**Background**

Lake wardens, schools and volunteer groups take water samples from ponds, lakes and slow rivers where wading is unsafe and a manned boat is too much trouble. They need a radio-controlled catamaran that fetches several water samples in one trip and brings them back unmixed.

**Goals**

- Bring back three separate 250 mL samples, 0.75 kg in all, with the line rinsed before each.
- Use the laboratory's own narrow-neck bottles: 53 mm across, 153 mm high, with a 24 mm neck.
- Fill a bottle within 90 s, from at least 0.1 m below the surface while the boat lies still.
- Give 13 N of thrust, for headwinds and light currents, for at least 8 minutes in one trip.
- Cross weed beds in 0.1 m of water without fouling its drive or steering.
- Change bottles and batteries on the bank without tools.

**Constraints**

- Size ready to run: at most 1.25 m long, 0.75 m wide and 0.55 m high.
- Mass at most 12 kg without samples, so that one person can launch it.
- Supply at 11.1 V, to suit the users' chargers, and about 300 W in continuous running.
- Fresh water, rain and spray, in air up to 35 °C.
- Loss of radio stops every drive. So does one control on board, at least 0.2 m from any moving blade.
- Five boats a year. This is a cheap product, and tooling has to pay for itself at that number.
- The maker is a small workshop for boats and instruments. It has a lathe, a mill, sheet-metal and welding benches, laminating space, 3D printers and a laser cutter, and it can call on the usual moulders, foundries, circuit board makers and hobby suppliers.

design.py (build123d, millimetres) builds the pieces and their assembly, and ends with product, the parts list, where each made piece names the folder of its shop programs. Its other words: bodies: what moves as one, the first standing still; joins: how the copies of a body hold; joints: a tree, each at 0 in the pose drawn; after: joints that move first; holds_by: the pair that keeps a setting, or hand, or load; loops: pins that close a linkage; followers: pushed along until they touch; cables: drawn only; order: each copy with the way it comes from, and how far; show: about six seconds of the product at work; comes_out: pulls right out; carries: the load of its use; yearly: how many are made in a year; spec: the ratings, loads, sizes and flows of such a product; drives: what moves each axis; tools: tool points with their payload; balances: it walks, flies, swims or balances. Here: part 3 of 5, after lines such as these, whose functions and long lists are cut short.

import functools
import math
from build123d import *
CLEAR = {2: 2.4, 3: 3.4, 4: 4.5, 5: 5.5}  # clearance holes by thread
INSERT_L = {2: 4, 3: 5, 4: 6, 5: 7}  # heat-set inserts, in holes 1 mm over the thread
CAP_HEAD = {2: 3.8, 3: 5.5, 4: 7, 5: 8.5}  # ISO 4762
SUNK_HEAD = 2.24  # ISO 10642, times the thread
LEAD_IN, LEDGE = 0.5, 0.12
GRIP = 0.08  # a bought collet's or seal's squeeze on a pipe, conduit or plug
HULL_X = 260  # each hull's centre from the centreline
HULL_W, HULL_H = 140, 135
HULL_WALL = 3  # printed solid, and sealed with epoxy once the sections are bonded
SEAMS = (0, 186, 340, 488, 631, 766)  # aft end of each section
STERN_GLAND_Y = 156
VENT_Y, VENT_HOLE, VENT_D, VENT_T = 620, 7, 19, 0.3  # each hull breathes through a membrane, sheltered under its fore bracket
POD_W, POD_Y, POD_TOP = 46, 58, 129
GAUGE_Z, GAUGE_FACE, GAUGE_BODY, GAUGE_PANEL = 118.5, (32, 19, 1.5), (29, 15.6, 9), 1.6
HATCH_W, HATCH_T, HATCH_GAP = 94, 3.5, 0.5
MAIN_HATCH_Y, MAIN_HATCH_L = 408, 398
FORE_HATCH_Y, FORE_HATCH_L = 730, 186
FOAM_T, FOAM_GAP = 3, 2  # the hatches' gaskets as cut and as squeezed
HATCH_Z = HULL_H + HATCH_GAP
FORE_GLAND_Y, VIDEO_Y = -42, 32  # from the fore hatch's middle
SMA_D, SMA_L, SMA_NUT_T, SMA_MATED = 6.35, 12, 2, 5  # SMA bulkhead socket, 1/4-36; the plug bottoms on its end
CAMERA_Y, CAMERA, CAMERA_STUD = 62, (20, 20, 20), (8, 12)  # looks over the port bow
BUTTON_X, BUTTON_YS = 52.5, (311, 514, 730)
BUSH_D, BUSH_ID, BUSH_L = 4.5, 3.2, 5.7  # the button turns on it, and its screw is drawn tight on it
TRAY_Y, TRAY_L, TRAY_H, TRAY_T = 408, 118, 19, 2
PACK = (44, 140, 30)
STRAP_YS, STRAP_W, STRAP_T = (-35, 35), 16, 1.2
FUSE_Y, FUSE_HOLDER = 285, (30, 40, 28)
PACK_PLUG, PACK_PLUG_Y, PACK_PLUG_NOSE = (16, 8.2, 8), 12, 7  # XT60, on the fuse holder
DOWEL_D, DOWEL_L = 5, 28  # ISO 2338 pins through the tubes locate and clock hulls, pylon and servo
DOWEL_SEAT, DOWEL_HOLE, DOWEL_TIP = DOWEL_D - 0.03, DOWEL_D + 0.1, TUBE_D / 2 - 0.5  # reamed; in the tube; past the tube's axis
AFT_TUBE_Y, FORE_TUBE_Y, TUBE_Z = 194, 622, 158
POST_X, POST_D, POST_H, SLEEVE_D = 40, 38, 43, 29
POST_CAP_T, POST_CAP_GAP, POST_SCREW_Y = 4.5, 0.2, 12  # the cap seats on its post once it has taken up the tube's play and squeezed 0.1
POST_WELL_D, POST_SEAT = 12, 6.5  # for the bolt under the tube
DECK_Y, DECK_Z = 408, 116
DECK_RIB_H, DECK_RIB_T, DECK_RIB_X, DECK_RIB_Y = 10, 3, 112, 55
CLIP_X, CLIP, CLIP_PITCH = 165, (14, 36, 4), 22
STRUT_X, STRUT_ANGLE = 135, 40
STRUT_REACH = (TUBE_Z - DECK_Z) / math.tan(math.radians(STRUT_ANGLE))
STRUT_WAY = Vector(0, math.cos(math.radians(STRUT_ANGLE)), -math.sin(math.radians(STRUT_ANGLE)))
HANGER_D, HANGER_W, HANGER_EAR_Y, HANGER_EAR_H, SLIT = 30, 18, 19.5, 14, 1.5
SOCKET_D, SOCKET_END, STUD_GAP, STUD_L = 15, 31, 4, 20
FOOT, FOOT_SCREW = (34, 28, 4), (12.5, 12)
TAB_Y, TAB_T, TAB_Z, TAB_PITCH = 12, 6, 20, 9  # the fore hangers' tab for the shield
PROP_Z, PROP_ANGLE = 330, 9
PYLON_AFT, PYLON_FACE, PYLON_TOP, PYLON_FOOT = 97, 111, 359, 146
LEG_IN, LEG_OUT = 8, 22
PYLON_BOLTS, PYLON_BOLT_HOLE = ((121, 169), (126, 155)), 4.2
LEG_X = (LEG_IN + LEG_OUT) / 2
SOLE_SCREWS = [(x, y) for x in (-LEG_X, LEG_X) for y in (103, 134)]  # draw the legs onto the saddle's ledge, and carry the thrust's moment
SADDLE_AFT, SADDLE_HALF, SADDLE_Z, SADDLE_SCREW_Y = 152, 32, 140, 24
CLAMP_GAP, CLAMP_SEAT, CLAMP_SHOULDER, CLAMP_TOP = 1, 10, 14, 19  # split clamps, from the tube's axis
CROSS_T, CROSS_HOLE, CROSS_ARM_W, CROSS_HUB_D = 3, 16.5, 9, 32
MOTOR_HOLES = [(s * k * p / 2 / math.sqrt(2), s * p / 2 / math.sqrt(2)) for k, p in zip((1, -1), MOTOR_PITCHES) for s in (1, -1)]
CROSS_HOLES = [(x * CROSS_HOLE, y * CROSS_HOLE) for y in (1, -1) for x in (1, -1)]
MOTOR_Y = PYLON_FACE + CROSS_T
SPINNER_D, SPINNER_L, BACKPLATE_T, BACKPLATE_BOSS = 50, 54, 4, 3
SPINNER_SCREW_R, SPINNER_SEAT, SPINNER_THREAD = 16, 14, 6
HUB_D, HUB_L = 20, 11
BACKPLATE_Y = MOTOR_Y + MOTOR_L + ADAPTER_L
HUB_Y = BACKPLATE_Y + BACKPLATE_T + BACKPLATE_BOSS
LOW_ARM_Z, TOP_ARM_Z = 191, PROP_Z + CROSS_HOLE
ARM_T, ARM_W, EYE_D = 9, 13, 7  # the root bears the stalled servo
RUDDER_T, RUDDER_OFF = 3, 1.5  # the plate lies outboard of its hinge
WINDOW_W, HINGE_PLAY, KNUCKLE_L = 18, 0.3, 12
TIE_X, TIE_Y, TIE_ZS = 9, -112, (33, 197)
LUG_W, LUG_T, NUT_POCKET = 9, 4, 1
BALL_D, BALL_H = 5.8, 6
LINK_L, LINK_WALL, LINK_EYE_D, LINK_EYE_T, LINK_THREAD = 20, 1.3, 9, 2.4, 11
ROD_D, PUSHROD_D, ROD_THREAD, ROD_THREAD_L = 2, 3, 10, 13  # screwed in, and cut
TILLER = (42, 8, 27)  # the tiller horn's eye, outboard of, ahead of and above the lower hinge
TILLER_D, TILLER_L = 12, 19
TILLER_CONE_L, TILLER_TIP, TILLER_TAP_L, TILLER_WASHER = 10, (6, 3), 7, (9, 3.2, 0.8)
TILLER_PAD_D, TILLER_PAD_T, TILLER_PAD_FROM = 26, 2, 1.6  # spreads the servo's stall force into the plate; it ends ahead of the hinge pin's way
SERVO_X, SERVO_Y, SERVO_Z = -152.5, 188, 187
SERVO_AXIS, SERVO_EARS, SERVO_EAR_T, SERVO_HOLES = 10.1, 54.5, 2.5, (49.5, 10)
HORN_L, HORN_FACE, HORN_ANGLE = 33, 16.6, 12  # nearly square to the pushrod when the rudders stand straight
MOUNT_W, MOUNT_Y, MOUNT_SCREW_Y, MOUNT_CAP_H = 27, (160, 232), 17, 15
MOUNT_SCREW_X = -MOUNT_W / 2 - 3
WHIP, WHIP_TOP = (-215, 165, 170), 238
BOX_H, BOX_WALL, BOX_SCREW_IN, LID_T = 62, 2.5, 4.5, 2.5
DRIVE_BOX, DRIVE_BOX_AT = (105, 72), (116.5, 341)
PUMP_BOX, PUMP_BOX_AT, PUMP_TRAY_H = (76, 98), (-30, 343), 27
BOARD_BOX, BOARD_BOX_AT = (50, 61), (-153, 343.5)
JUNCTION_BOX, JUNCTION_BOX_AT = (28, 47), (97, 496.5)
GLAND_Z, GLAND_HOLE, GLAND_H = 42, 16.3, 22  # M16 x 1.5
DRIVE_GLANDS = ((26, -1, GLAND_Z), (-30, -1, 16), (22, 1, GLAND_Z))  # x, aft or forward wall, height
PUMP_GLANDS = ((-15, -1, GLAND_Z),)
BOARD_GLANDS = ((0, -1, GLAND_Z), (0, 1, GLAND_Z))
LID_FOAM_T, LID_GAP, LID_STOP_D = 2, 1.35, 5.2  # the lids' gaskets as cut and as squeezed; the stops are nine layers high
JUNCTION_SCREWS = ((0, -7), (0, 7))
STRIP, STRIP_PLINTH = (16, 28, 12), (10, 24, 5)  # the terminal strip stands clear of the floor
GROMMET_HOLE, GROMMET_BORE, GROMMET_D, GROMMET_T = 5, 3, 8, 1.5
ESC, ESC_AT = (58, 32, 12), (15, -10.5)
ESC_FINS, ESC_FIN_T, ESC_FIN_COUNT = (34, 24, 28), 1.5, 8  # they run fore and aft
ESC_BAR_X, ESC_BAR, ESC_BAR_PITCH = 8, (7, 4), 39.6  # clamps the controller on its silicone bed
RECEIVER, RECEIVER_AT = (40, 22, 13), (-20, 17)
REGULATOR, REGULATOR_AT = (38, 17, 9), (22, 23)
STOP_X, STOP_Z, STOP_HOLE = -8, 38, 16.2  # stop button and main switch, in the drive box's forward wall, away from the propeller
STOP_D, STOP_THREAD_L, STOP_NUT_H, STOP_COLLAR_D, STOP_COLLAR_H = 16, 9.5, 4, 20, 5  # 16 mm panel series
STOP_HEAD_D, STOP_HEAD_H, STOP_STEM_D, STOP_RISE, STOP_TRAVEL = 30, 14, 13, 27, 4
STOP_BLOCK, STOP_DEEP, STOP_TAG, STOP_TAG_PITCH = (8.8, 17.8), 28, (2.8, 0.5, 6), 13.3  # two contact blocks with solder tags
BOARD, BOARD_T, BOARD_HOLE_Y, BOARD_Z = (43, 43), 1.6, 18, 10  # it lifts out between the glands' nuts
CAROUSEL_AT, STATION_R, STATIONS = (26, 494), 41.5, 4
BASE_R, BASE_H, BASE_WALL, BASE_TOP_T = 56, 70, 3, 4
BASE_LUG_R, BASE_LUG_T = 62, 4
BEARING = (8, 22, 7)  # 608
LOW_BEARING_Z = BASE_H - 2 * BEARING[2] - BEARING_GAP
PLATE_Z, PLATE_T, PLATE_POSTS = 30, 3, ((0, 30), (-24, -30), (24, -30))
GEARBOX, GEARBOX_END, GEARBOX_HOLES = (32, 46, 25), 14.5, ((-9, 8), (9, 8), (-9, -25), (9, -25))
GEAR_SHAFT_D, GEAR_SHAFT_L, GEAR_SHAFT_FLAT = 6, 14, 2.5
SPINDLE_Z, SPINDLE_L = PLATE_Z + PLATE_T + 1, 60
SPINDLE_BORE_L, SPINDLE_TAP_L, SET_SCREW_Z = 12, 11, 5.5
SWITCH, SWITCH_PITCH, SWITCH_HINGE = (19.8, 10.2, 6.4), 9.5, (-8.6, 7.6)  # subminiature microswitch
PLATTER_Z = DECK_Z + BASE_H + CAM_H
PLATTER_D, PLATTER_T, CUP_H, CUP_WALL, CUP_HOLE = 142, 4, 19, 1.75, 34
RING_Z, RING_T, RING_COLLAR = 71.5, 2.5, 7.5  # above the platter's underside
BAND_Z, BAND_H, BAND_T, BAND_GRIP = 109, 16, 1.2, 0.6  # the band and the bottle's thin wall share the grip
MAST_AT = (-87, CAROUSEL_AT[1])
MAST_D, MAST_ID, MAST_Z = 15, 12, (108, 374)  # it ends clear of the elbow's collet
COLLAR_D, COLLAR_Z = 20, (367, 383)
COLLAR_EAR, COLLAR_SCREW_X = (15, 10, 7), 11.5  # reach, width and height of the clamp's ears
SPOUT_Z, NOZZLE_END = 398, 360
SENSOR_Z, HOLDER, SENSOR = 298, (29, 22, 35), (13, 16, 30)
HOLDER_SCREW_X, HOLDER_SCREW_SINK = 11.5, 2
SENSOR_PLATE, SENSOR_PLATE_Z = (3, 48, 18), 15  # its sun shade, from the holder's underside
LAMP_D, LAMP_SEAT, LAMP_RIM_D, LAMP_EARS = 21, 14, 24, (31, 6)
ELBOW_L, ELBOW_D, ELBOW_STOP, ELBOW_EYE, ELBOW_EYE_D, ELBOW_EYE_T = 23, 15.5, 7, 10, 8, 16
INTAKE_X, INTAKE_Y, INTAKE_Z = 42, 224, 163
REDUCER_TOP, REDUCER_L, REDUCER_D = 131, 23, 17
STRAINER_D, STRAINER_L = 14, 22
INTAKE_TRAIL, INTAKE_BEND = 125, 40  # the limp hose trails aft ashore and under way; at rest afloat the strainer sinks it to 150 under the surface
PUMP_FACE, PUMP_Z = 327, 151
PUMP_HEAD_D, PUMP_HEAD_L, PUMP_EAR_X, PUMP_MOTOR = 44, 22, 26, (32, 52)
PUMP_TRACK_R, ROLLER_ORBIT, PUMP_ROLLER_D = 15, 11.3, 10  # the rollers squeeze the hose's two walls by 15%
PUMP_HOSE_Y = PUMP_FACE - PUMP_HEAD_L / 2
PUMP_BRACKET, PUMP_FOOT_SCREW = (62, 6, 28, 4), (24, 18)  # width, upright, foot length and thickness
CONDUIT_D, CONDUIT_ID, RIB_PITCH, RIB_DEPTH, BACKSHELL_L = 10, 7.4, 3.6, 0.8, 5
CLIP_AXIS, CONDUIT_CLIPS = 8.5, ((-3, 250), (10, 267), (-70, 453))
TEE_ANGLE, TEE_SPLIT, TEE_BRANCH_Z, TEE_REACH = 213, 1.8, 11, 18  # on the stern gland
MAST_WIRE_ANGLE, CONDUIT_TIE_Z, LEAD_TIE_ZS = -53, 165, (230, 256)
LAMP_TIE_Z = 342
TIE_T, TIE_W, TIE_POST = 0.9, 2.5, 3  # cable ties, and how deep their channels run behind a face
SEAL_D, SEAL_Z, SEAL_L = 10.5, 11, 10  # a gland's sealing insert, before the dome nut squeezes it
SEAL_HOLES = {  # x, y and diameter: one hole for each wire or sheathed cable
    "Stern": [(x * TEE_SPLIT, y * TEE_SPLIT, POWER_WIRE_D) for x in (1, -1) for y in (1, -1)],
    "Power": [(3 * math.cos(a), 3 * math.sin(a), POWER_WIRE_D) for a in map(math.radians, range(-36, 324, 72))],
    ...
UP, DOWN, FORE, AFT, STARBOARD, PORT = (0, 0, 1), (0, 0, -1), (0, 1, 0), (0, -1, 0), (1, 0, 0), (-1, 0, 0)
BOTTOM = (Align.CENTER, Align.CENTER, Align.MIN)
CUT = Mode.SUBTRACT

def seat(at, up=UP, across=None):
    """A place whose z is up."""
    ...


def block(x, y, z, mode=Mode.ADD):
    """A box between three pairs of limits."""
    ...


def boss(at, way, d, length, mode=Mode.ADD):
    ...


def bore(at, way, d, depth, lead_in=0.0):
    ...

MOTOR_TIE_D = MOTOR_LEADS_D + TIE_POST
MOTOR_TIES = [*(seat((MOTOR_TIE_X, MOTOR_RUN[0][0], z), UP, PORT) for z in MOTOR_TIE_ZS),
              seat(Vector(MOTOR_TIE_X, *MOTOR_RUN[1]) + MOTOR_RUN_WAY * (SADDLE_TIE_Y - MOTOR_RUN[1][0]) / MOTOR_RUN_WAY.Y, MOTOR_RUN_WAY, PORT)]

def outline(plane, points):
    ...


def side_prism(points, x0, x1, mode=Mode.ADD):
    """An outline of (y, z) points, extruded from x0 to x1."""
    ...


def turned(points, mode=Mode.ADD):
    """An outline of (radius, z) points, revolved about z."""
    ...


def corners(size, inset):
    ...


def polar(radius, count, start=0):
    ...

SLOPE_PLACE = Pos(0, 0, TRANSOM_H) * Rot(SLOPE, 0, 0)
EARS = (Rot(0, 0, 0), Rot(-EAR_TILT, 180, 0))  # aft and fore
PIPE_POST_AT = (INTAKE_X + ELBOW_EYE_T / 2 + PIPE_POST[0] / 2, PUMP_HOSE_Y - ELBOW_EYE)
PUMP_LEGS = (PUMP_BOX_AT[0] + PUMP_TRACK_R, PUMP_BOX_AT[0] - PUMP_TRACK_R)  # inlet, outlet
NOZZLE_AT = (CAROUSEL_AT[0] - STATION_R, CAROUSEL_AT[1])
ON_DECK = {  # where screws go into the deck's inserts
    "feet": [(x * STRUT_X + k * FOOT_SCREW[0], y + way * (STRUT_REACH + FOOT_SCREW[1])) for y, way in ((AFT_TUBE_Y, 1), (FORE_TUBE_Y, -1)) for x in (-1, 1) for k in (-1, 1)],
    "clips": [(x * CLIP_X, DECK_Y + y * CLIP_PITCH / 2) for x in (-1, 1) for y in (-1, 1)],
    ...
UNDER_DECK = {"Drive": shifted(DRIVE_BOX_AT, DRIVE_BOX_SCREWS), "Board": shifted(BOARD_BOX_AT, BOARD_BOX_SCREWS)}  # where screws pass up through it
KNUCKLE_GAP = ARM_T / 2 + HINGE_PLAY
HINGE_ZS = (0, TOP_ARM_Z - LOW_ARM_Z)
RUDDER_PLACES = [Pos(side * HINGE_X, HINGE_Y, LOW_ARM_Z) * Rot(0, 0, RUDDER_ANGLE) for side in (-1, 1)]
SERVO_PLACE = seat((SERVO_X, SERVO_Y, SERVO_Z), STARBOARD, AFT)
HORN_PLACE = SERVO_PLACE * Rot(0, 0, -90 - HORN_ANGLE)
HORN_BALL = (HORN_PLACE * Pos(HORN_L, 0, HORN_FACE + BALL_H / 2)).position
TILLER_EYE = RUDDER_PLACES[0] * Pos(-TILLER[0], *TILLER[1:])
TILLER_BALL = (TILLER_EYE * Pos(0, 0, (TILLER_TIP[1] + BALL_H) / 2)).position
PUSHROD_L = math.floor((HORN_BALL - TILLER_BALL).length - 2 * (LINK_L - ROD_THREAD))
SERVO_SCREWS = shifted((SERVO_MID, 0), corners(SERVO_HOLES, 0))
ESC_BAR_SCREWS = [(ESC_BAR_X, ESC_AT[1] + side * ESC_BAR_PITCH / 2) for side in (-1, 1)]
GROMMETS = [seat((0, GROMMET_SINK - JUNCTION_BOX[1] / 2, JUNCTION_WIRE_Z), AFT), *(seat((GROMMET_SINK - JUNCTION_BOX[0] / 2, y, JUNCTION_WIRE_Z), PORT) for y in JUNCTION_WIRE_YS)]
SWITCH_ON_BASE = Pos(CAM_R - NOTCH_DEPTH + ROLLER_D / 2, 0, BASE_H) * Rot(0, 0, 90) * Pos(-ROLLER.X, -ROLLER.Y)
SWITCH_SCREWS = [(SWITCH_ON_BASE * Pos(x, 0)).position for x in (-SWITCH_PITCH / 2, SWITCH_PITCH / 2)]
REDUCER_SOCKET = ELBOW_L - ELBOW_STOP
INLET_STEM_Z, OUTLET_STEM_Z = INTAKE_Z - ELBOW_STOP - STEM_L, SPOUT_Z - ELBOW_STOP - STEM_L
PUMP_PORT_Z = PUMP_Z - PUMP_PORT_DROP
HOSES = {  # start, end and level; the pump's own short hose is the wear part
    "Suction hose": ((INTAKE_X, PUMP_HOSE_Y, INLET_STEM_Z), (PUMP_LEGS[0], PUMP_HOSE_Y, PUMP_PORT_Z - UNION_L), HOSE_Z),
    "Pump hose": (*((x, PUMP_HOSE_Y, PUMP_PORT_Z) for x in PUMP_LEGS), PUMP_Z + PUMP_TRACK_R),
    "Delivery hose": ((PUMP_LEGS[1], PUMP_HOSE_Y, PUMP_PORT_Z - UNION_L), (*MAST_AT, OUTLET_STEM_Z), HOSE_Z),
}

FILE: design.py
def make_pump_rotor():
    with BuildPart() as part:
        boss((0, -PUMP_HEAD_L + 1.1, 0), FORE, 4, PUMP_HEAD_L + 9.8)
        for y in (-3.3, 4.8 - PUMP_HEAD_L):
            boss((0, y, 0), AFT, 2 * ROLLER_ORBIT + 6, 1.5)
        for x, z in polar(ROLLER_ORBIT, 3, 90):
            boss((x, -4.5, z), AFT, PUMP_ROLLER_D, PUMP_HEAD_L - 9)
    return part.part


def make_pump_bracket():
    """The origin is on the pump's axis, in its mounting face."""
    width, upright, foot, t = PUMP_BRACKET
    floor = DECK_Z + BOX_WALL - PUMP_Z
    with BuildPart() as part:
        block((-width / 2, width / 2), (0, upright), (floor, PUMP_MOTOR[0] / 2 + 4))
        chamfer(part.edges().filter_by(Axis.Y).group_by(Axis.Z)[-1], 14)
        block((-width / 2, width / 2), (0, foot), (floor, floor + t))
        bore((0, 0, 0), FORE, PUMP_MOTOR[0] + 0.4, upright, LEAD_IN)
        for side in (-1, 1):
            side_prism([(upright, floor + t), (foot, floor + t), (upright, floor + t + 22)], side * (width / 2 - 2.4), side * width / 2)
            bore((side * PUMP_EAR_X, 0, 0), FORE, 4, upright)
            bore((side * PUMP_FOOT_SCREW[0], PUMP_FOOT_SCREW[1], floor), UP, CLEAR[3], t)
    return part.part


# ================================================================ bought electrics
def module(size, radius=1.5):
    with BuildPart() as part:
        Box(*size, align=BOTTOM)
        fillet(part.edges().filter_by(Axis.Z), radius)
    return part.part


def make_speed_controller():
    with BuildPart() as part:
        add(module(ESC))
        with GridLocations((ESC_FINS[0] - ESC_FIN_T) / (ESC_FIN_COUNT - 1), 0, ESC_FIN_COUNT, 1):
            Box(ESC_FIN_T, *ESC_FINS[1:], align=(Align.CENTER, Align.CENTER, Align.MAX))
    return part.part


def make_stop_body():
    """Its collar seats on the wall at z = 0, as for the button's other parts."""
    with BuildPart() as part:
        boss((0, 0, 0), UP, STOP_COLLAR_D, STOP_COLLAR_H)
        fillet(part.edges().group_by(Axis.Z)[-1], 1.2)
        boss((0, 0, 0), DOWN, STOP_D, STOP_THREAD_L)
        bore((0, 0, STOP_COLLAR_H), DOWN, STOP_STEM_D + 0.3, STOP_TRAVEL + 1)
    return part.part


def make_stop_head():
    with BuildPart() as part:
        boss((0, 0, STOP_RISE), DOWN, STOP_HEAD_D, STOP_HEAD_H)
        fillet(part.edges().group_by(Axis.Z)[-1], STOP_HEAD_H / 2)
        fillet(part.edges().group_by(Axis.Z)[0], 1.5)
        boss((0, 0, STOP_COLLAR_H - 1), UP, STOP_STEM_D, STOP_RISE - STOP_HEAD_H)
    return part.part


def make_stop_nut():
    with BuildPart() as part:
        boss((0, 0, -BOX_WALL), DOWN, STOP_COLLAR_D, STOP_NUT_H)
        bore((0, 0, -BOX_WALL), DOWN, STOP_D, STOP_NUT_H)
        for x, y in polar(STOP_COLLAR_D / 2, 12):  # flutes for the fingers
            bore((x, y, -BOX_WALL), DOWN, 2, STOP_NUT_H)
    return part.part


def make_stop_contacts():
    with BuildPart() as part:
        with BuildSketch(Plane.XY.offset(-STOP_THREAD_L)):  # coupling on the body's end
            RectangleRounded(STOP_COLLAR_D, STOP_COLLAR_D, 2)
        extrude(amount=-6)
        with BuildSketch(Plane.XY.offset(-STOP_DEEP)):
            with GridLocations(STOP_BLOCK[0], 0, 2, 1):
                Rectangle(STOP_BLOCK[0] - 0.3, STOP_BLOCK[1])
        extrude(amount=STOP_DEEP - STOP_THREAD_L)
        with BuildSketch(Plane.XY.offset(-STOP_DEEP)):
            with GridLocations(STOP_BLOCK[0], STOP_TAG_PITCH, 2, 2):
                Rectangle(*STOP_TAG[:2])
        extrude(amount=-STOP_TAG[2])
    return part.part


def plug_body(z, height, inset=0.0, mode=Mode.ADD):
    """XT60: two corners are cut off, so that it goes in one way only."""
    with BuildSketch(Plane.XY.offset(z)) as section:
        with Locations((0, PACK_PLUG_Y)):
            Rectangle(PACK_PLUG[0] - 2 * inset, PACK_PLUG[1] - 2 * inset)
        chamfer(section.vertices().group_by(Axis.X)[-1], 2.6 - inset / 2)
    extrude(section.sketch, height, mode=mode)


def make_fuse_holder():
    """The pack's socket stands on its +y end."""
    with BuildPart() as part:
        add(module(FUSE_HOLDER))
        plug_body(FUSE_HOLDER[2], PACK_PLUG[2])
        plug_body(FUSE_HOLDER[2] + PACK_PLUG[2], -PACK_PLUG_NOSE, 0.8, CUT)
    return part.part


def make_pack_plug():
    with BuildPart() as part:
        plug_body(0, PACK_PLUG[2])
        plug_body(0, -PACK_PLUG_NOSE, 0.8 - GRIP / 2)  # it holds by its sprung pins
    return part.part


def make_grommet():
    bore_r, hole, flange, t = GROMMET_BORE / 2, GROMMET_HOLE / 2, GROMMET_D / 2, GROMMET_T
    with BuildPart() as part:
        turned([(bore_r, t), (flange, t), (flange, 0), (hole, 0), (hole, -t), (flange, -t), (flange, -2 * t), (bore_r, -2 * t)])
        fillet(part.edges().filter_by(GeomType.CIRCLE).filter_by(lambda e: e.radius > flange - 0.01), 0.4 * t)
    return part.part


def make_terminal_strip():
    with BuildPart() as part:
        add(module(STRIP, 1))
        for x, y in JUNCTION_SCREWS:
            bore((x, y, 0), UP, CLEAR[3], 4)
            bore((x, y, 4), UP, 6.2, 8)
        for y in (-10.5, -3.5, 3.5, 10.5):
            for x in (-5.5, 5.5):
                bore((x, y, 12), DOWN, 3, 3)
    return part.part


def make_strap():
    w, h = PACK[0], PACK[2] + TRAY_T
    with BuildPart() as part:
        with BuildSketch(Plane.XZ):
            RectangleRounded(w + 2 * STRAP_T, h + 2 * STRAP_T, STRAP_T)
            Rectangle(w, h, mode=CUT)
        extrude(amount=STRAP_W / 2, both=True)
    return part.part


def make_gauge():
    with BuildPart() as part:
        add(module(GAUGE_FACE, 1))
        with Locations((0, 0, -GAUGE_BODY[2])):
            Box(*GAUGE_BODY, align=BOTTOM)
        edge, catch = GAUGE_BODY[0] / 2, -GAUGE_PANEL - 0.05
        for side in (-1, 1):  # spring clips, rooted at the back; their ramps let go when the bezel is levered out
            block((side * (edge - 2), side * edge), (-4, 4), (1 - GAUGE_BODY[2], -0.5), CUT)
            clip = [(edge - 0.7, -GAUGE_BODY[2]), (edge, -GAUGE_BODY[2]), (edge, catch - 3), (edge + 0.8, catch - 0.4), (edge + 0.2, catch), (edge - 0.7, catch)]
            extrude(outline(Plane.XZ, [(side * x, z) for x, z in clip]), 3, both=True)
        with Locations((0, 0, GAUGE_FACE[2])):
            Box(20, 8, 1, mode=CUT)
        block((-11, 11), (-5, 5), (GAUGE_FACE[2] - 0.7, GAUGE_FACE[2] - 0.5), CUT)
    return part.part


def make_gauge_bars():
    with BuildPart() as part:
        Box(22, 10, 0.2, align=BOTTOM)
        with GridLocations(5, 0, 4, 1):
            Box(4, 7, 0.6, align=BOTTOM)
    return part.part


def make_gland():
    with BuildPart() as part:
        seal = (CONDUIT_D - GRIP) / 2
        turned([(seal, 10), (5.4, 9), (5.4, -8), (7.3, -8), (8, -7.3), (8, 7), (9.3, 7), (9.3, GLAND_H - 4), (7, GLAND_H), (seal, GLAND_H)])
        for z, height in ((0, 5), (7, 9)):
            with BuildSketch(Plane.XY.offset(z)):
                RegularPolygon(9.5, 6, major_radius=False)
                Circle(6, mode=CUT)
            extrude(amount=height)
    return part.part


def gland_seal(holes):
    with BuildPart() as part:
        Cylinder(SEAL_D / 2, SEAL_L, align=BOTTOM)
        for x, y, d in holes:
            bore((x, y, 0), UP, d, SEAL_L)
    return part.part


def make_camera():
    lens = (0, CAMERA[1] / 2, CAMERA[2] / 2)
    with BuildPart() as part:
        add(module(CAMERA, 3))
        boss(lens, FORE, 13, 4)
        bore(Vector(lens) + (0, 4, 0), AFT, 9, 0.6)
        boss((0, 0, 0), DOWN, *CAMERA_STUD)  # its lead is potted in the stud
    return part.part


def make_video_transmitter():
    with BuildPart() as part:
        with Locations((0, 0, -9)):
            add(module((24, 34, 9)))
        boss((0, 0, 0), UP, SMA_D, SMA_L)  # SMA socket
    return part.part


def make_video_plug():
    with BuildPart() as part:
        with BuildSketch():
            RegularPolygon(4, 6, major_radius=False)
        extrude(amount=9)
        boss((0, 0, 9), UP, 5.5, 7)
        bore((0, 0, 0), UP, SMA_D, SMA_MATED)
    return part.part


VIDEO_STEM_L = 68


def make_video_head():
    with BuildPart() as part:
        Cylinder(16.5, 17, align=BOTTOM)
        fillet(part.edges().group_by(Axis.Z)[-1], 8)
        fillet(part.edges().group_by(Axis.Z)[0], 3)
        turned([(0, 0), (3.5, 0), (2.4, -9), (0, -9)])
    return part.part


def connector(length, width, height, ends):
    """A sealed two-pole plug in its receptacle, along z."""
    with BuildPart() as part:
        add(module((width - 2, height - 2, length), 3))
        with Locations((0, 0, length * 0.35)):
            add(module((width, height, length * 0.35), 3))
        block((-3.5, 3.5), (height / 2 - 1, height / 2 + 2.5), (length * 0.08, length * 0.55))  # latch
        for y in (-height / 6, height / 6):  # ribs along the flanks
            block((-width / 2, width / 2), (y - 0.6, y + 0.6), (0, length * 0.35))
        for z, way in ((0, UP), (length, DOWN))[:ends]:  # backshells for the conduit
            with Locations(seat((0, 0, z), way, STARBOARD)):  # rim round the wire seal
                add(module((width, height, 2), 3))
            bore((0, 0, z), way, CONDUIT_D - GRIP, BACKSHELL_L)
    return part.part


def make_conduit_tee():
    """Its skirt is bedded in silicone on a gland's dome nut, and comes off to let that be tightened; the branch leaves along +x. It only guards the wires: the gland's insert seals on them."""
    with BuildPart() as part:
        turned([(0, -6), (10.6, -6), (10.6, -3.5), (7.9, 1.2), (7.4, 1.2), (7.4, TEE_BRANCH_Z + 3), (5, TEE_BRANCH_Z + 5), (0, TEE_BRANCH_Z + 5)])
        boss((0, 0, TEE_BRANCH_Z), STARBOARD, CONDUIT_D + 1.8, TEE_REACH)
        boss((-TEE_SPLIT, 0, TEE_BRANCH_Z), UP, CONDUIT_D + 1.8, 2 * BACKSHELL_L)
        turned([(0, -6), (9.8, -6), (9.8, -3.9), (8.1, -0.9), (7.5, -0.87), (7, 0), (6.4, 0), (6.4, TEE_BRANCH_Z + 2), (0, TEE_BRANCH_Z + 2)], CUT)
        bore((0, 0, 1.2), PORT, 2, TEE_REACH)  # rain drains here
        for start, way, length in (((0, 0, TEE_BRANCH_Z), Vector(STARBOARD), TEE_REACH), ((-TEE_SPLIT, 0, TEE_BRANCH_Z), Vector(UP), 2 * BACKSHELL_L)):
            bore(start, way, CONDUIT_D - 1.2, length)
            bore(Vector(start) + way * length, -way, CONDUIT_D - GRIP, BACKSHELL_L)
    return part.part


def make_conduit_clip():
    """The conduit runs along x."""
    with BuildPart() as part:
        add(module((14, 14, 1.5), 2))
        block((-3, 3), (-2.5, 2.5), (0, CLIP_AXIS))
        boss((-3, 0, CLIP_AXIS), STARBOARD, CONDUIT_D + 2.4, 6)
        bore((-3, 0, CLIP_AXIS), STARBOARD, CONDUIT_D, 6)
        block((-3, 3), (-3.5, 3.5), (CLIP_AXIS, CLIP_AXIS + CONDUIT_D), CUT)
    return part.part

def cable_tie(reach, radius):
    """Round the mast and a bundle whose axis lies at x = reach."""
    def loop(grow):
        a, b = MAST_D / 2 + grow, radius + grow
        cos = (a - b) / reach
        sin = math.sqrt(1 - cos**2)
        with BuildSketch() as shape:
            Circle(a)
            with Locations((reach, 0)):
                Circle(b)
            Polygon((a * cos, -a * sin), (reach + b * cos, -b * sin), (reach + b * cos, b * sin), (a * cos, a * sin), align=None)
        return shape.sketch

    with BuildPart() as part:
        extrude(loop(TIE_T), TIE_W)
        extrude(loop(0), TIE_W, mode=CUT)
        block((-2, 2), (MAST_D / 2 + 0.4, MAST_D / 2 + 3.6), (-0.8, 3.3))  # head
    return part.part


def make_motor_tie():
    with BuildPart() as part:
        Cylinder(MOTOR_TIE_D / 2 + TIE_T, TIE_W)
        Cylinder(MOTOR_TIE_D / 2, TIE_W, mode=CUT)
        block((MOTOR_TIE_D / 2 + 0.4, MOTOR_TIE_D / 2 + 3.6), (-2, 2), (-2, 2))  # head
    return part.part


# ================================================================ standard parts
def key_socket(top, thread):
    with BuildSketch(Plane.XY.offset(top)) as socket:
        RegularPolygon(0.33 * thread, 6, major_radius=False)
    extrude(socket.sketch, -0.4 * thread, mode=CUT)


@functools.cache
def screw(name):
    """A socket screw by its standard name, such as "ISO4762 M4x16"."""
    standard, size = name.split(" M")
    d, length = (int(v) for v in size.split("x"))
    shank = [(0, -length), (0.38 * d, -length), (d / 2, 0.12 * d - length)]
    head, top = {
        "ISO4762": ([(d / 2, 0), (CAP_HEAD[d] / 2, 0), (CAP_HEAD[d] / 2, 0.9 * d), (0.45 * CAP_HEAD[d], d)], d),
        "ISO7380": ([(d / 2, 0), (0.95 * d, 0), (0.95 * d, 0.1 * d), (0.74 * d, 0.38 * d), (0.42 * d, 0.55 * d)], 0.55 * d),
        "ISO10642": ([(d / 2, (1 - SUNK_HEAD) * d / 2), (SUNK_HEAD * d / 2, 0)], 0),
        "ISO4026": ([(d / 2, 0)], 0),
    }[standard]
    with BuildPart() as part:
        turned([*shank, *head, (0, top)])
        key_socket(top, d * (0.75 if standard == "ISO4026" else 1))
    return part.part


def nut(d, flats, height, collar=0.0):
    with BuildPart() as part:
        with BuildSketch():
            RegularPolygon(flats / 2, 6, major_radius=False)
        extrude(amount=height)
        if collar:
            boss((0, 0, height), UP, 0.93 * flats, collar)
        bore((0, 0, 0), UP, d, height + collar)
    return part.part


def pin(d, length):
    with BuildPart() as part:
        Cylinder(d / 2, length, align=BOTTOM)
    return part.part


def make_tube_pin():
    with BuildPart() as part:
        Cylinder(DOWEL_D / 2, DOWEL_L, align=BOTTOM)
        chamfer(part.edges().filter_by(GeomType.CIRCLE), LEAD_IN)
    return part.part


def insert(thread):
    with BuildPart() as part:
        boss((0, 0, 0), DOWN, thread + 1, INSERT_L[thread])
        bore((0, 0, 0), DOWN, thread, INSERT_L[thread])
    return part.part


def make_stud():
    with BuildPart() as part:
        boss((0, 0, 0), DOWN, 5, STUD_L)
        chamfer(part.edges().filter_by(GeomType.CIRCLE), 0.6)
    return part.part


def conduit(line):
    """Corrugated conduit along a stretch of cable; the origin is at its start."""
    path, first, last = line
    start, steps = path.position_at(first), 2 * round((last - first) * path.length / RIB_PITCH)
    planes = [Plane(path.position_at(t) - start, z_dir=path.tangent_at(t)) for t in (first + (last - first) * k / steps for k in range(steps + 1))]
    across, rings, bores = planes[0].x_dir, [], []
    for k, plane in enumerate(planes):
        across = (across - plane.z_dir * across.dot(plane.z_dir)).normalized()
        plane = Plane(plane.origin, across, plane.z_dir)
        rings.append(Wire.make_circle(CONDUIT_D / 2 - RIB_DEPTH * (k % 2 and 2 < k < steps - 2), plane))
        bores.append(Wire.make_circle(CONDUIT_ID / 2, plane))
    walls = [face for solid in (Solid.make_loft(rings, ruled=True), Solid.make_loft(bores[:-1:4] + bores[-1:])) for face in solid.faces() if face.geom_type != GeomType.PLANE]
    with BuildPart() as part:
        add(Solid(Shell([*walls, *(Face(rings[k], [bores[k]]) for k in (0, -1))])))
    return part.part


# ================================================================ where each copy stands
SIDES = ("port", "starboard")
HULLS = [Pos(side * HULL_X, 0, 0) for side in (-1, 1)]
HALF_TURN = Rot(0, 0, 180)
ALONG_Y = lambda y: seat((0, y, PROP_Z), FORE, STARBOARD) * Rot(0, 0, PROP_ANGLE)
CAROUSEL, MAST = Pos(*CAROUSEL_AT, 0), Pos(*MAST_AT, 0)
BRACKETS = [Pos(side * HULL_X, y, HULL_H) * Rot(0, 0, 90 - 90 * side) for side in (-1, 1) for y in (AFT_TUBE_Y, FORE_TUBE_Y)]
POSTS = [bracket * Pos(x, 0, 0) for bracket in BRACKETS for x in (-POST_X, POST_X)]
HANGERS = [Pos(side * STRUT_X, y, TUBE_Z) * turn for y, turn in ((AFT_TUBE_Y, Pos()), (FORE_TUBE_Y, HALF_TURN)) for side in (-1, 1)]
BUTTONS = [hull * Pos(side * BUTTON_X, y, HULL_H) * Rot(0, 0, 90 - 90 * side) for hull in HULLS for y in BUTTON_YS for side in (-1, 1)]
GAUGES = [hull * seat((0, POD_Y, GAUGE_Z), AFT, STARBOARD) for hull in HULLS]
VIDEO, CAMERA_PLACE = HULLS[0] * Pos(0, FORE_HATCH_Y + VIDEO_Y, HATCH_Z), HULLS[0] * Pos(0, FORE_HATCH_Y + CAMERA_Y, HATCH_Z + HATCH_T)
ANTENNA = VIDEO * Pos(0, 0, SMA_L - SMA_MATED)
TRAY_Z, FUSE_YS = HULL_WALL, (2 * TRAY_Y - FUSE_Y + 15, FUSE_Y)
FUSES = [hull * Pos(0, y, TRAY_Z + TRAY_H) * turn for hull, y, turn in zip(HULLS, FUSE_YS, (HALF_TURN, Pos()))]
DECK, PYLON, AFT_TUBE = Pos(0, DECK_Y, DECK_Z), Pos(0, PYLON_FACE, PROP_Z), Pos(0, AFT_TUBE_Y, TUBE_Z)
MOTOR = seat((0, MOTOR_Y, PROP_Z), FORE, STARBOARD)
TIES = [[rudder * Pos(-side * TIE_X, TIE_Y, z) for rudder, side in zip(RUDDER_PLACES, (-1, 1))] for z in TIE_ZS]
TIE_WAY = (TIES[0][1].position - TIES[0][0].position).normalized()
PUSH_WAY = (HORN_BALL - TILLER_BALL).normalized()
PUSH_FLATS = [(Vector(axis) - PUSH_WAY * PUSH_WAY.dot(Vector(axis))).normalized() for axis in (STARBOARD, UP)]
TILLER_ROOT = RUDDER_PLACES[0] * seat((-RUDDER_OFF - RUDDER_T, *TILLER[1:]), PORT, UP)
BOXES = {name: Pos(*at, DECK_Z) for name, at in (("Drive", DRIVE_BOX_AT), ("Board", BOARD_BOX_AT), ("Pump", PUMP_BOX_AT), ("Junction", JUNCTION_BOX_AT))}
BOX_SIZES = {"Drive": DRIVE_BOX, "Board": BOARD_BOX, "Pump": PUMP_BOX, "Junction": JUNCTION_BOX}
STOP = BOXES["Drive"] * seat((STOP_X, DRIVE_BOX[1] / 2, STOP_Z), FORE, STARBOARD)
STOP_PARTS = [f"Stop button {part}" for part in ("body", "head", "nut", "contacts")]
BASE, PUMP = CAROUSEL * Pos(0, 0, DECK_Z), Pos(PUMP_BOX_AT[0], PUMP_FACE, PUMP_Z)
STATION_PLACES = [CAROUSEL * Pos(x, y, PLATTER_Z + PLATTER_T) for x, y in polar(STATION_R, STATIONS, 90)]
LAMP, MAST_WIRES = MAST * Pos(ELBOW_EYE, 0, SPOUT_Z), MAST * Rot(0, 0, MAST_WIRE_ANGLE)
PUMP_ELBOW = Pos(INTAKE_X, PUMP_HOSE_Y, INTAKE_Z) * Rot(0, 0, -90)
GLANDS = [  # the wall that carries it, its place, and the wall's thickness
    ("Starboard stern-1", HULLS[1] * Pos(0, STERN_GLAND_Y, HULL_H), HULL_WALL),
    *[(f"{side.title()} fore hatch-1", hull * Pos(0, FORE_HATCH_Y + FORE_GLAND_Y, HATCH_Z + HATCH_T), HATCH_T) for side, hull in zip(SIDES, HULLS)],
    *[(f"{box} box-1", BOXES[box] * seat((x, way * BOX_SIZES[box][1] / 2, z), (0, way, 0), STARBOARD), BOX_WALL)
      for box, glands in (("Drive", DRIVE_GLANDS), ("Board", BOARD_GLANDS), ("Pump", PUMP_GLANDS)) for x, way, z in glands],
]
FLIP, TEE = Rot(180, 0, 0), GLANDS[0][1] * Pos(0, 0, GLAND_H) * Rot(0, 0, TEE_ANGLE)
GLAND_NAMES = ("Stern", "Port", "Starboard", "Power", "Radio", "Meter", "Trunk", "Mast", "Pump")
GLAND_AT = {name: place for name, (_, place, _) in zip(GLAND_NAMES, GLANDS)} | {"Stern": TEE * Pos(0, 0, -GLAND_H)}
DRIVE_PLUG, DRIVE_PLUG_WAY, DRIVE_PLUG_SIZE = Vector(216, 152, 203), Vector(-28, 12, -52).normalized(), (56, 16, 15)
ARMING_PLUG, ARMING_PLUG_WAY, ARMING_PLUG_SIZE = Vector(195, 120, 150), Vector(-24, 6, -27).normalized(), (38, 23, 19)

PLACES = {
    "Port stern": HULLS[:1],
    "Starboard stern": HULLS[1:],
    **{name: [hull * Pos(0, y, 0) for hull in HULLS] for name, y in zip(("Aft section", "Battery section", "Beam section", "Fore section", "Bow"), SEAMS[1:])},
    "Stern cover": [hull * SLOPE_PLACE for hull in HULLS],
    "Gauge": GAUGES,
    "Gauge bars": [gauge * Pos(0, 0, GAUGE_FACE[2] - 0.7) for gauge in GAUGES],
    "Main hatch half": [hull * Pos(0, MAIN_HATCH_Y, HATCH_Z) * turn for hull in HULLS for turn in (Pos(), HALF_TURN)],
    **{f"{side.title()} fore hatch": [hull * Pos(0, FORE_HATCH_Y, HATCH_Z)] for side, hull in zip(SIDES, HULLS)},
    "Main gasket": [hull * Pos(0, MAIN_HATCH_Y, HULL_H + FOAM_GAP - FOAM_T) for hull in HULLS],
    "Fore gasket": [hull * Pos(0, FORE_HATCH_Y, HULL_H + FOAM_GAP - FOAM_T) for hull in HULLS],
    "Turn button": BUTTONS,
    "Button bush": BUTTONS,
    "Hull vent": [hull * Pos(0, VENT_Y, HULL_H) for hull in HULLS],
    "Battery tray": [hull * Pos(0, TRAY_Y, TRAY_Z) for hull in HULLS],
    "Battery": [hull * Pos(0, TRAY_Y, TRAY_Z + TRAY_H) for hull in HULLS],
    "Battery strap": [hull * Pos(0, TRAY_Y + y, TRAY_Z + TRAY_H + (PACK[2] - TRAY_T) / 2) for hull in HULLS for y in STRAP_YS],
    "Fuse stand": [fuse * Pos(0, 0, -TRAY_H) for fuse in FUSES],
    "System fuse": FUSES[:1],
    "Drive fuse": FUSES[1:],
    "Pack plug": [fuse * Pos(0, 0, FUSE_HOLDER[2] + PACK_PLUG[2]) for fuse in FUSES],
    "Video transmitter": [VIDEO],
    "Video socket nut": [VIDEO * Pos(0, 0, HATCH_T)],
    "Video antenna plug": [ANTENNA],
    "Video antenna stem": [ANTENNA * Pos(0, 0, 16)],
    "Video antenna head": [ANTENNA * Pos(0, 0, 16 + VIDEO_STEM_L + 9)],
    "Camera": [CAMERA_PLACE],
    "Camera nut": [CAMERA_PLACE * Pos(0, 0, -HATCH_T) * FLIP],
    "Gland": [place for _, place, _ in GLANDS],
    "Gland nut": [place * Pos(0, 0, -wall) * FLIP for _, place, wall in GLANDS],
    **{f"{name} seal": [GLAND_AT[name] * Pos(0, 0, SEAL_Z)] for name in SEAL_HOLES},
    "Tube bracket": BRACKETS,
    "Post cap": [post * Pos(0, 0, POST_H) for post in POSTS],
    "Cross tube": [AFT_TUBE],
    "Fore cross tube": [Pos(0, FORE_TUBE_Y, TUBE_Z)],
    "Tube pin": [*(post * Pos(0, 0, TUBE_Z - HULL_H - DOWEL_TIP) for post in POSTS[1::2]), AFT_TUBE * Pos(LEG_X, 0, DOWEL_TIP) * FLIP, AFT_TUBE * Pos(SERVO_X + MOUNT_SCREW_X, 0, -DOWEL_TIP)],
    "Aft hanger": HANGERS[:2],
    "Fore hanger": HANGERS[2:],
    "Strut stud": [hanger * seat(STRUT_WAY * (SOCKET_END + (STUD_GAP + STUD_L) / 2), STRUT_WAY) for hanger in HANGERS],
    "Strut foot": [hanger * Pos(0, STRUT_REACH, DECK_Z - TUBE_Z) for hanger in HANGERS],
    **{f"Deck {side} {end}": [DECK] for side in SIDES for end in ("aft", "fore")},
    "Deck clip": [DECK * Pos(x, 0, 0) for x in (-CLIP_X, CLIP_X)],
    **{f"{side.title()} shield": [Pos(0, FORE_TUBE_Y, TUBE_Z)] for side in SIDES},
    "Pylon": [PYLON],
    "Pylon saddle": [AFT_TUBE],
    "Pylon cap": [AFT_TUBE * Pos(side * LEG_X, 0, 0) for side in (-1, 1)],
    "Pylon nut": [seat((LEG_OUT, y, z), STARBOARD) for y, z in PYLON_BOLTS],
    "Motor cross": [MOTOR * Pos(0, 0, -CROSS_T)],
    "Motor stator": [MOTOR],
    "Motor windings": [MOTOR],
    "Motor bell": [ALONG_Y(MOTOR_Y)],
    "Spinner plate": [ALONG_Y(BACKPLATE_Y)],
    "Propeller": [ALONG_Y(HUB_Y)],
    "Propeller washer": [ALONG_Y(HUB_Y + HUB_L)],
    "Propeller nut": [ALONG_Y(HUB_Y + HUB_L + 1.6)],
    "Spinner cone": [ALONG_Y(BACKPLATE_Y + BACKPLATE_T)],
    "Rudder arm": [Pos(0, PYLON_AFT, z) for z in (LOW_ARM_Z, TOP_ARM_Z)],
    "Port rudder": RUDDER_PLACES[:1],
    "Starboard rudder": RUDDER_PLACES[1:],
    "Hinge pin": [rudder * Pos(0, 0, KNUCKLE_GAP + KNUCKLE_L) * Pos(0, 0, z) for rudder in RUDDER_PLACES for z in HINGE_ZS],
    "Tiller post": [TILLER_ROOT],
    "Tiller horn": [TILLER_ROOT * Pos(0, 0, TILLER_L)],
    "Tiller washer": [TILLER_ROOT * Pos(0, 0, -RUDDER_T - TILLER_PAD_T) * FLIP],
    "Tie rod": [seat(port.position + TIE_WAY * (LINK_L - ROD_THREAD), TIE_WAY) for port, _ in TIES],
    "Pushrod": [seat((TILLER_BALL + HORN_BALL - PUSH_WAY * PUSHROD_L) / 2, PUSH_WAY)],
    "Ball link": [seat(end.position, UP, way) for tie in TIES for end, way in zip(tie, (TIE_WAY, -TIE_WAY))],
    "Link ball": [end for tie in TIES for end in tie],
    "Pushrod link": [seat(HORN_BALL, PUSH_FLATS[0], -PUSH_WAY), seat(TILLER_BALL, PUSH_FLATS[1], PUSH_WAY)],
    "Pushrod ball": [seat(HORN_BALL, STARBOARD), seat(TILLER_BALL)],
    "Link nut": [end * Pos(0, 0, NUT_POCKET - BALL_H / 2 - LUG_T) * FLIP for tie in TIES for end in tie],
    "Horn nut": [HORN_PLACE * Pos(HORN_L, 0, HORN_FACE - 3) * FLIP, TILLER_EYE * Pos(0, 0, -TILLER_TIP[1] / 2) * FLIP],
    "Servo case": [SERVO_PLACE],
    "Servo output": [HORN_PLACE],
    "Servo horn": [HORN_PLACE],
    "Servo mount": [AFT_TUBE * Pos(SERVO_X, 0, 0)],
    "Servo cap": [AFT_TUBE * Pos(SERVO_X, 0, 0)],
    "Whip antenna": [Pos(WHIP)],
    **{f"{name} box": [box] for name, box in BOXES.items()},
    **{f"{name} lid": [box * Pos(0, 0, BOX_H - LID_T)] for name, box in BOXES.items()},
    **{f"{name} gasket": [BOXES[name] * Pos(0, 0, BOX_H - LID_T - LID_FOAM_T)] for name in ("Drive", "Board", "Junction")},
    "Pump tray": [BOXES["Pump"]],
    "Speed controller": [BOXES["Drive"] * Pos(*ESC_AT, BOX_WALL)],
    "Controller bar": [BOXES["Drive"] * Pos(ESC_BAR_X, ESC_AT[1], BOX_WALL + ESC[2])],
    "Receiver": [BOXES["Drive"] * Pos(*RECEIVER_AT, BOX_WALL)],
    "Regulator": [BOXES["Drive"] * Pos(*REGULATOR_AT, BOX_WALL)],
    "Sampler board": [BOXES["Board"] * Pos(0, 0, BOARD_Z)],
    "Terminal strip": [BOXES["Junction"] * Pos(0, 0, BOX_WALL + STRIP_PLINTH[2])],
    "Grommet": [BOXES["Junction"] * place for place in GROMMETS],
    **{name: [STOP] for name in STOP_PARTS},
    "Drive connector": [seat(DRIVE_PLUG, DRIVE_PLUG_WAY)],
    "Arming plug": [seat(ARMING_PLUG, ARMING_PLUG_WAY)],
    "Conduit tee": [TEE],
    "Conduit clip": [Pos(x, y, DECK_Z) for x, y in CONDUIT_CLIPS],
    "Conduit tie": [MAST_WIRES * Pos(0, 0, CONDUIT_TIE_Z)],
    "Lead tie": [*(MAST_WIRES * Pos(0, 0, z) for z in LEAD_TIE_ZS), MAST * Pos(0, 0, LAMP_TIE_Z) * HALF_TURN],
    "Motor tie": MOTOR_TIES,
    "Carousel base": [BASE],
    "Gear plate": [BASE * Pos(0, 0, PLATE_Z)],
    "Gear motor": [BASE * Pos(0, 0, PLATE_Z)],
    "Gear motor shaft": [BASE * Pos(0, 0, PLATE_Z)],
    "Spindle": [BASE * Pos(0, 0, SPINDLE_Z)],
    **{f"Bearing {ring} ring": [BASE * Pos(0, 0, z) for z in (LOW_BEARING_Z, BASE_H - BEARING[2])] for ring in ("inner", "outer")},
    "Bearing spacer": [BASE * Pos(0, 0, LOW_BEARING_Z + BEARING[2])],
    "Index cam": [BASE * Pos(0, 0, BASE_H)],
    "Index switch": [BASE * SWITCH_ON_BASE],
    "Index switch lever": [BASE * SWITCH_ON_BASE],
    "Platter": [CAROUSEL * Pos(0, 0, PLATTER_Z)],
    "Ring plate": [CAROUSEL * Pos(0, 0, PLATTER_Z + RING_Z)],
    "Carousel washer": [CAROUSEL * Pos(0, 0, PLATTER_Z + RING_Z + RING_T)],
    "Sample bottle": STATION_PLACES[1:],
    "Purge bottle": STATION_PLACES[:1],
    "Purge band": [STATION_PLACES[0] * Pos(0, 0, BAND_Z)],
    "Mast foot": [MAST * Pos(0, 0, DECK_Z)],
    "Mast": [MAST * Pos(0, 0, MAST_Z[0])],
    "Mast collar": [MAST * Pos(0, 0, COLLAR_Z[0])],
    "Sensor holder": [MAST * Pos(0, 0, SENSOR_Z)],
    "Level sensor": [MAST * Pos(HOLDER[0] + 1 - SENSOR[0] / 2, 0, SENSOR_Z + HOLDER[2] - SENSOR[2])],
    "Level sensor plate": [MAST * Pos(HOLDER[0] + 1 + SENSOR_PLATE[0] / 2, 0, SENSOR_Z + SENSOR_PLATE_Z)],
    "Elbow": [MAST * Pos(0, 0, SPOUT_Z), Pos(*NOZZLE_AT, SPOUT_Z) * HALF_TURN, PUMP_ELBOW, Pos(INTAKE_X, INTAKE_Y, INTAKE_Z) * Rot(0, 0, 90)],
    "Spout arm": [MAST * seat((ELBOW_STOP, 0, SPOUT_Z), STARBOARD)],
    "Nozzle": [Pos(*NOZZLE_AT, NOZZLE_END)],
    "Lamp saddle": [LAMP],
    "Lamp": [LAMP * Pos(0, 0, LAMP_SEAT)],
    "Lamp dome": [LAMP * Pos(0, 0, LAMP_SEAT + 1.5)],
    "Pipe post": [Pos(*PIPE_POST_AT, DECK_Z)],
    "Intake pipe": [seat((INTAKE_X, INTAKE_Y + ELBOW_STOP, INTAKE_Z), FORE)],
    "Intake riser": [Pos(INTAKE_X, INTAKE_Y, REDUCER_TOP - REDUCER_SOCKET)],
    "Reducer": [Pos(INTAKE_X, INTAKE_Y, REDUCER_TOP - REDUCER_L)],
    "Intake hose": [Pos(INTAKE_X, INTAKE_Y, REDUCER_TOP - REDUCER_L)],
    "Strainer": [seat((INTAKE_X, INTAKE_Y - INTAKE_TRAIL, STRAINER_D / 2), AFT, STARBOARD)],
    "Hose stem": [MAST * Pos(0, 0, OUTLET_STEM_Z), Pos(INTAKE_X, PUMP_HOSE_Y, INLET_STEM_Z)],
    **{name: [Pos(start)] for name, (start, _, _) in HOSES.items()},
    "Pump union": [Pos(x, PUMP_HOSE_Y, PUMP_PORT_Z) for x in PUMP_LEGS],
    "Pump": [PUMP],
    "Pump rotor": [PUMP],
    "Pump bracket": [PUMP],
}
PLACES |= {nut: [link * seat((LINK_L, 0, 0), STARBOARD) for link in PLACES[links]] for nut, links in (("Jam nut", "Ball link"), ("Pushrod nut", "Pushrod link"))}

# ================================================================ screws, and the inserts that they go into
# Screws on the motor, the rudders and the spindle, and the struts' studs, go in with thread locker.
SCREWS, INSERTS = {}, {thread: [] for thread in INSERT_L}


def fasten(name, standard, seats, hosts=(), grip=0.0, from_behind=False):
    """Screws at these seats. Each host has an insert, grip below the seat, set from the screw's side or from behind."""
    SCREWS[name], PLACES[name] = standard, seats
    for host, place in zip(hosts, seats):
        INSERTS[int(standard.split(" M")[1][0])].append((host, place * Pos(0, 0, -grip) * (FLIP if from_behind else Pos())))


def on_deck(name, group, standard, grip):
    panels = [f"Deck {SIDES[x > 0]} {'fore' if y > DECK_Y else 'aft'}-1" for x, y in ON_DECK[group]]
    fasten(name, standard, [Pos(x, y, DECK_Z + grip) for x, y in ON_DECK[group]], panels, grip)


def all_of(*names):
    return [f"{name}-{k + 1}" for name in names for k in range(len(PLACES[name]))]


def each(copies, times):
    return [copy for copy in copies for _ in range(times)]


HANGER_NAMES = all_of("Aft hanger", "Fore hanger")
BUTTON_GRIP = BUSH_L + (SUNK_HEAD * 3 - BUSH_ID) / 2
fasten("Button screw", "ISO10642 M3x12", [at * Pos(0, 0, BUTTON_GRIP) for at in BUTTONS], each([f"{name} section-{k}" for k in (1, 2) for name in ("Aft", "Beam", "Fore")], 2), BUTTON_GRIP)
fasten("Bracket bolt", "ISO4762 M5x14", [at * Pos(0, 0, POST_SEAT) for at in POSTS], each([f"{name} section-{k}" for k in (1, 2) for name in ("Aft", "Beam")], 2), POST_SEAT)
fasten("Cap screw", "ISO10642 M4x12", [at * Pos(0, y, POST_H) for at in POSTS for y in (-POST_SCREW_Y, POST_SCREW_Y)], each(all_of("Tube bracket"), 4), POST_CAP_T + POST_CAP_GAP)
fasten("Hanger screw", "ISO7380 M3x14", [at * EARS[k > 1] * Pos(0, -HANGER_EAR_Y, HANGER_EAR_H / 2) for k, at in enumerate(HANGERS)], HANGER_NAMES, HANGER_EAR_H, True)
INSERTS[5] += [(host, at * seat(STRUT_WAY * SOCKET_END, STRUT_WAY)) for host, at in zip(HANGER_NAMES, HANGERS)]
INSERTS[5] += [(host, at * seat(STRUT_WAY * (SOCKET_END + STUD_GAP), -STRUT_WAY)) for host, at in zip(all_of("Strut foot"), HANGERS)]
on_deck("Foot screw", "feet", "ISO7380 M3x10", FOOT[2])
on_deck("Clip screw", "clips", "ISO7380 M3x10", CLIP[2])
fasten("Shield screw", "ISO7380 M3x12", [at * seat((x, TAB_T - TAB_Y, TAB_Z), FORE) for at in HANGERS[2:] for x in (-TAB_PITCH / 2, TAB_PITCH / 2)], each(all_of("Port shield", "Starboard shield"), 2), TAB_T)
fasten("Pylon bolt", "ISO4762 M4x50", [seat((-LEG_OUT, y, z), PORT) for y, z in PYLON_BOLTS])
fasten("Sole screw", "ISO7380 M4x12", [Pos(x, y, SADDLE_Z) * FLIP for x, y in SOLE_SCREWS], ["Pylon-1"] * 4, PYLON_FOOT - SADDLE_Z)
fasten("Saddle screw", "ISO4762 M4x16", [cap * Pos(0, y, CLAMP_SEAT) for cap in PLACES["Pylon cap"] for y in (-SADDLE_SCREW_Y, SADDLE_SCREW_Y)], ["Pylon saddle-1"] * 4, CLAMP_SEAT + CLAMP_GAP / 2)
fasten("Motor screw", "ISO7380 M3x6", [MOTOR * Pos(x, y, -CROSS_T) * FLIP for x, y in MOTOR_HOLES])
fasten("Cross screw", "ISO4762 M3x16", [seat((x, MOTOR_Y, PROP_Z + z), FORE) for x, z in CROSS_HOLES[2:]], ["Pylon-1"] * 2, MOTOR_Y - PYLON_AFT, True)
fasten("Arm screw", "ISO4762 M3x30", [seat((x, MOTOR_Y, z), FORE) for z in (LOW_ARM_Z, TOP_ARM_Z) for x in (-CROSS_HOLE, CROSS_HOLE)], each(all_of("Rudder arm"), 2), MOTOR_Y - PYLON_AFT + ARM_W, True)
fasten("Spinner screw", "ISO4762 M3x20", [PLACES["Spinner cone"][0] * Pos(0, y, SPINNER_SEAT) for y in (-SPINNER_SCREW_R, SPINNER_SCREW_R)])
fasten("Tiller screw", "ISO7380 M3x30", [PLACES["Tiller washer"][0] * Pos(0, 0, TILLER_WASHER[2])])
fasten("Link screw", "ISO4762 M2x12", [end * Pos(0, 0, BALL_H / 2) for tie in TIES for end in tie])
fasten("Horn ball screw", "ISO4762 M2x12", [HORN_PLACE * Pos(HORN_L, 0, HORN_FACE + BALL_H), Pos(TILLER_BALL) * Pos(0, 0, BALL_H / 2)])
fasten("Horn screw", "ISO7380 M3x6", [HORN_PLACE * Pos(0, 0, HORN_FACE)])
fasten("Servo screw", "ISO7380 M3x8", [SERVO_PLACE * Pos(x, y, SERVO_EAR_T) for x, y in SERVO_SCREWS], ["Servo mount-1"] * 4, SERVO_EAR_T)
fasten("Mount screw", "ISO4762 M4x16", [AFT_TUBE * Pos(SERVO_X + MOUNT_SCREW_X, y, CLAMP_SEAT) for y in (-MOUNT_SCREW_Y, MOUNT_SCREW_Y)], ["Servo cap-1"] * 2, CLAMP_SEAT + CLAMP_GAP / 2)
for box, points in UNDER_DECK.items():
    fasten(f"{box} box screw", "ISO7380 M3x16", [Pos(x, y, DECK_Z - DECK_RIB_H) * FLIP for x, y in points], [f"{box} box-1"] * 2, DECK_RIB_H)
on_deck("Terminal screw", "junction box", "ISO4762 M3x16", BOX_WALL + STRIP_PLINTH[2] + 4)
on_deck("Pump bracket screw", "pump", "ISO4762 M3x12", BOX_WALL + PUMP_BRACKET[3])
on_deck("Base screw", "carousel", "ISO10642 M3x10", BASE_LUG_T)
on_deck("Mast screw", "mast", "ISO7380 M3x10", 4)
on_deck("Pipe post screw", "pipe post", "ISO7380 M3x10", 4)
fasten("Controller screw", "ISO4762 M3x10", [BOXES["Drive"] * Pos(x, y, BOX_WALL + ESC[2] + ESC_BAR[1]) for x, y in ESC_BAR_SCREWS], ["Drive box-1"] * 2, ESC_BAR[1])
for box, gasket in (("Drive", LID_GAP), ("Board", LID_GAP), ("Junction", LID_GAP), ("Pump", 0)):
    fasten(f"{box} lid screw", "ISO7380 M3x10" if gasket else "ISO7380 M3x8", [BOXES[box] * Pos(x, y, BOX_H) for x, y in corners(BOX_SIZES[box], BOX_SCREW_IN)], [f"{box} box-1"] * 4, LID_T + gasket)
fasten("Board screw", "ISO7380 M3x6", [BOXES["Board"] * Pos(0, y, BOARD_Z + BOARD_T) for y in (-BOARD_HOLE_Y, BOARD_HOLE_Y)], ["Board box-1"] * 2, BOARD_T)
fasten("Pump screw", "ISO4762 M3x8", [PUMP * seat((x, -3, 0), AFT) for x in (-PUMP_EAR_X, PUMP_EAR_X)], ["Pump bracket-1"] * 2, 3)
fasten("Gear motor screw", "ISO7380 M3x8", [BASE * Pos(x, y, PLATE_Z + PLATE_T) for x, y in GEARBOX_HOLES])
fasten("Gear plate screw", "ISO4762 M3x8", [BASE * Pos(x, y, PLATE_Z) * FLIP for x, y in PLATE_POSTS], ["Carousel base-1"] * 3, PLATE_T)
fasten("Set screw", "ISO4026 M3x5", [BASE * seat((GEAR_SHAFT_FLAT + 5, 0, SPINDLE_Z + SET_SCREW_Z), STARBOARD)])
fasten("Switch screw", "ISO4762 M2x10", [BASE * Pos(at) * Pos(0, 0, SWITCH[2]) for at in SWITCH_SCREWS], ["Carousel base-1"] * 2, SWITCH[2])
fasten("Carousel screw", "ISO4762 M4x70", [PLACES["Carousel washer"][0] * Pos(0, 0, 1.2)])
fasten("Sensor screw", "ISO7380 M3x20", [MAST * seat((HOLDER_SCREW_X, HOLDER_SCREW_SINK - HOLDER[1] / 2, SENSOR_Z + HOLDER[2] / 2), AFT)], ["Sensor holder-1"], HOLDER[1] - HOLDER_SCREW_SINK, True)

fasten("Collar screw", "ISO4762 M2x10", [MAST * seat((COLLAR_SCREW_X, -COLLAR_EAR[1] / 2, COLLAR_Z[1] - COLLAR_EAR[2] / 2), AFT)], ["Mast collar-1"], COLLAR_EAR[1], True)
fasten("Lamp screw", "ISO7380 M3x25", [LAMP * seat((0, -ELBOW_EYE_T / 2 - 5, -ELBOW_EYE), AFT)], ["Lamp saddle-1"], ELBOW_EYE_T + 10, True)
fasten("Elbow screw", "ISO7380 M3x20", [seat((INTAKE_X - ELBOW_EYE_T / 2, PIPE_POST_AT[1], INTAKE_Z - ELBOW_EYE), PORT)], ["Pipe post-1"], ELBOW_EYE_T)
PLACES.update({f"Insert M{thread}": [place for _, place in rows] for thread, rows in INSERTS.items()})
INSERTED = [(f"Insert M{thread}-{k + 1}", host, place) for thread, rows in INSERTS.items() for k, (host, place) in enumerate(rows)]

# ================================================================ cables
# A conduit that enters a gland is plugged there with silicone round its cable; every other gland has a sealing insert.
CABLES, CONDUITS = [], {}
PAIR, SIGNAL = ("red", "black"), ("red", "black", "white")


def route(points, radius):
    """Straight runs between the points, each corner rounded as far as its legs allow."""
    points = [Vector(p) for p in points]
    legs = [b - a for a, b in zip(points, points[1:])]
    turns = [0, *(math.tan(math.radians(a.get_angle(b) / 2)) for a, b in zip(legs, legs[1:])), 0]
    edges, here = [], points[0]
    for k in (k for k, turn in enumerate(turns) if turn > 0.002):
        reach = turns[k] * min(radius, *(legs[n].length / (turns[n] + turns[n + 1]) for n in (k - 1, k)))
        start, end = points[k] - legs[k - 1].normalized() * reach, points[k] + legs[k].normalized() * reach
        edges += [Edge.make_line(here, start)] if (start - here).length > 0.001 else []
        edges.append(Edge.make_tangent_arc(start, legs[k - 1], end))
        here = end
    return edges + ([Edge.make_line(here, points[-1])] if (points[-1] - here).length > 0.001 else [])
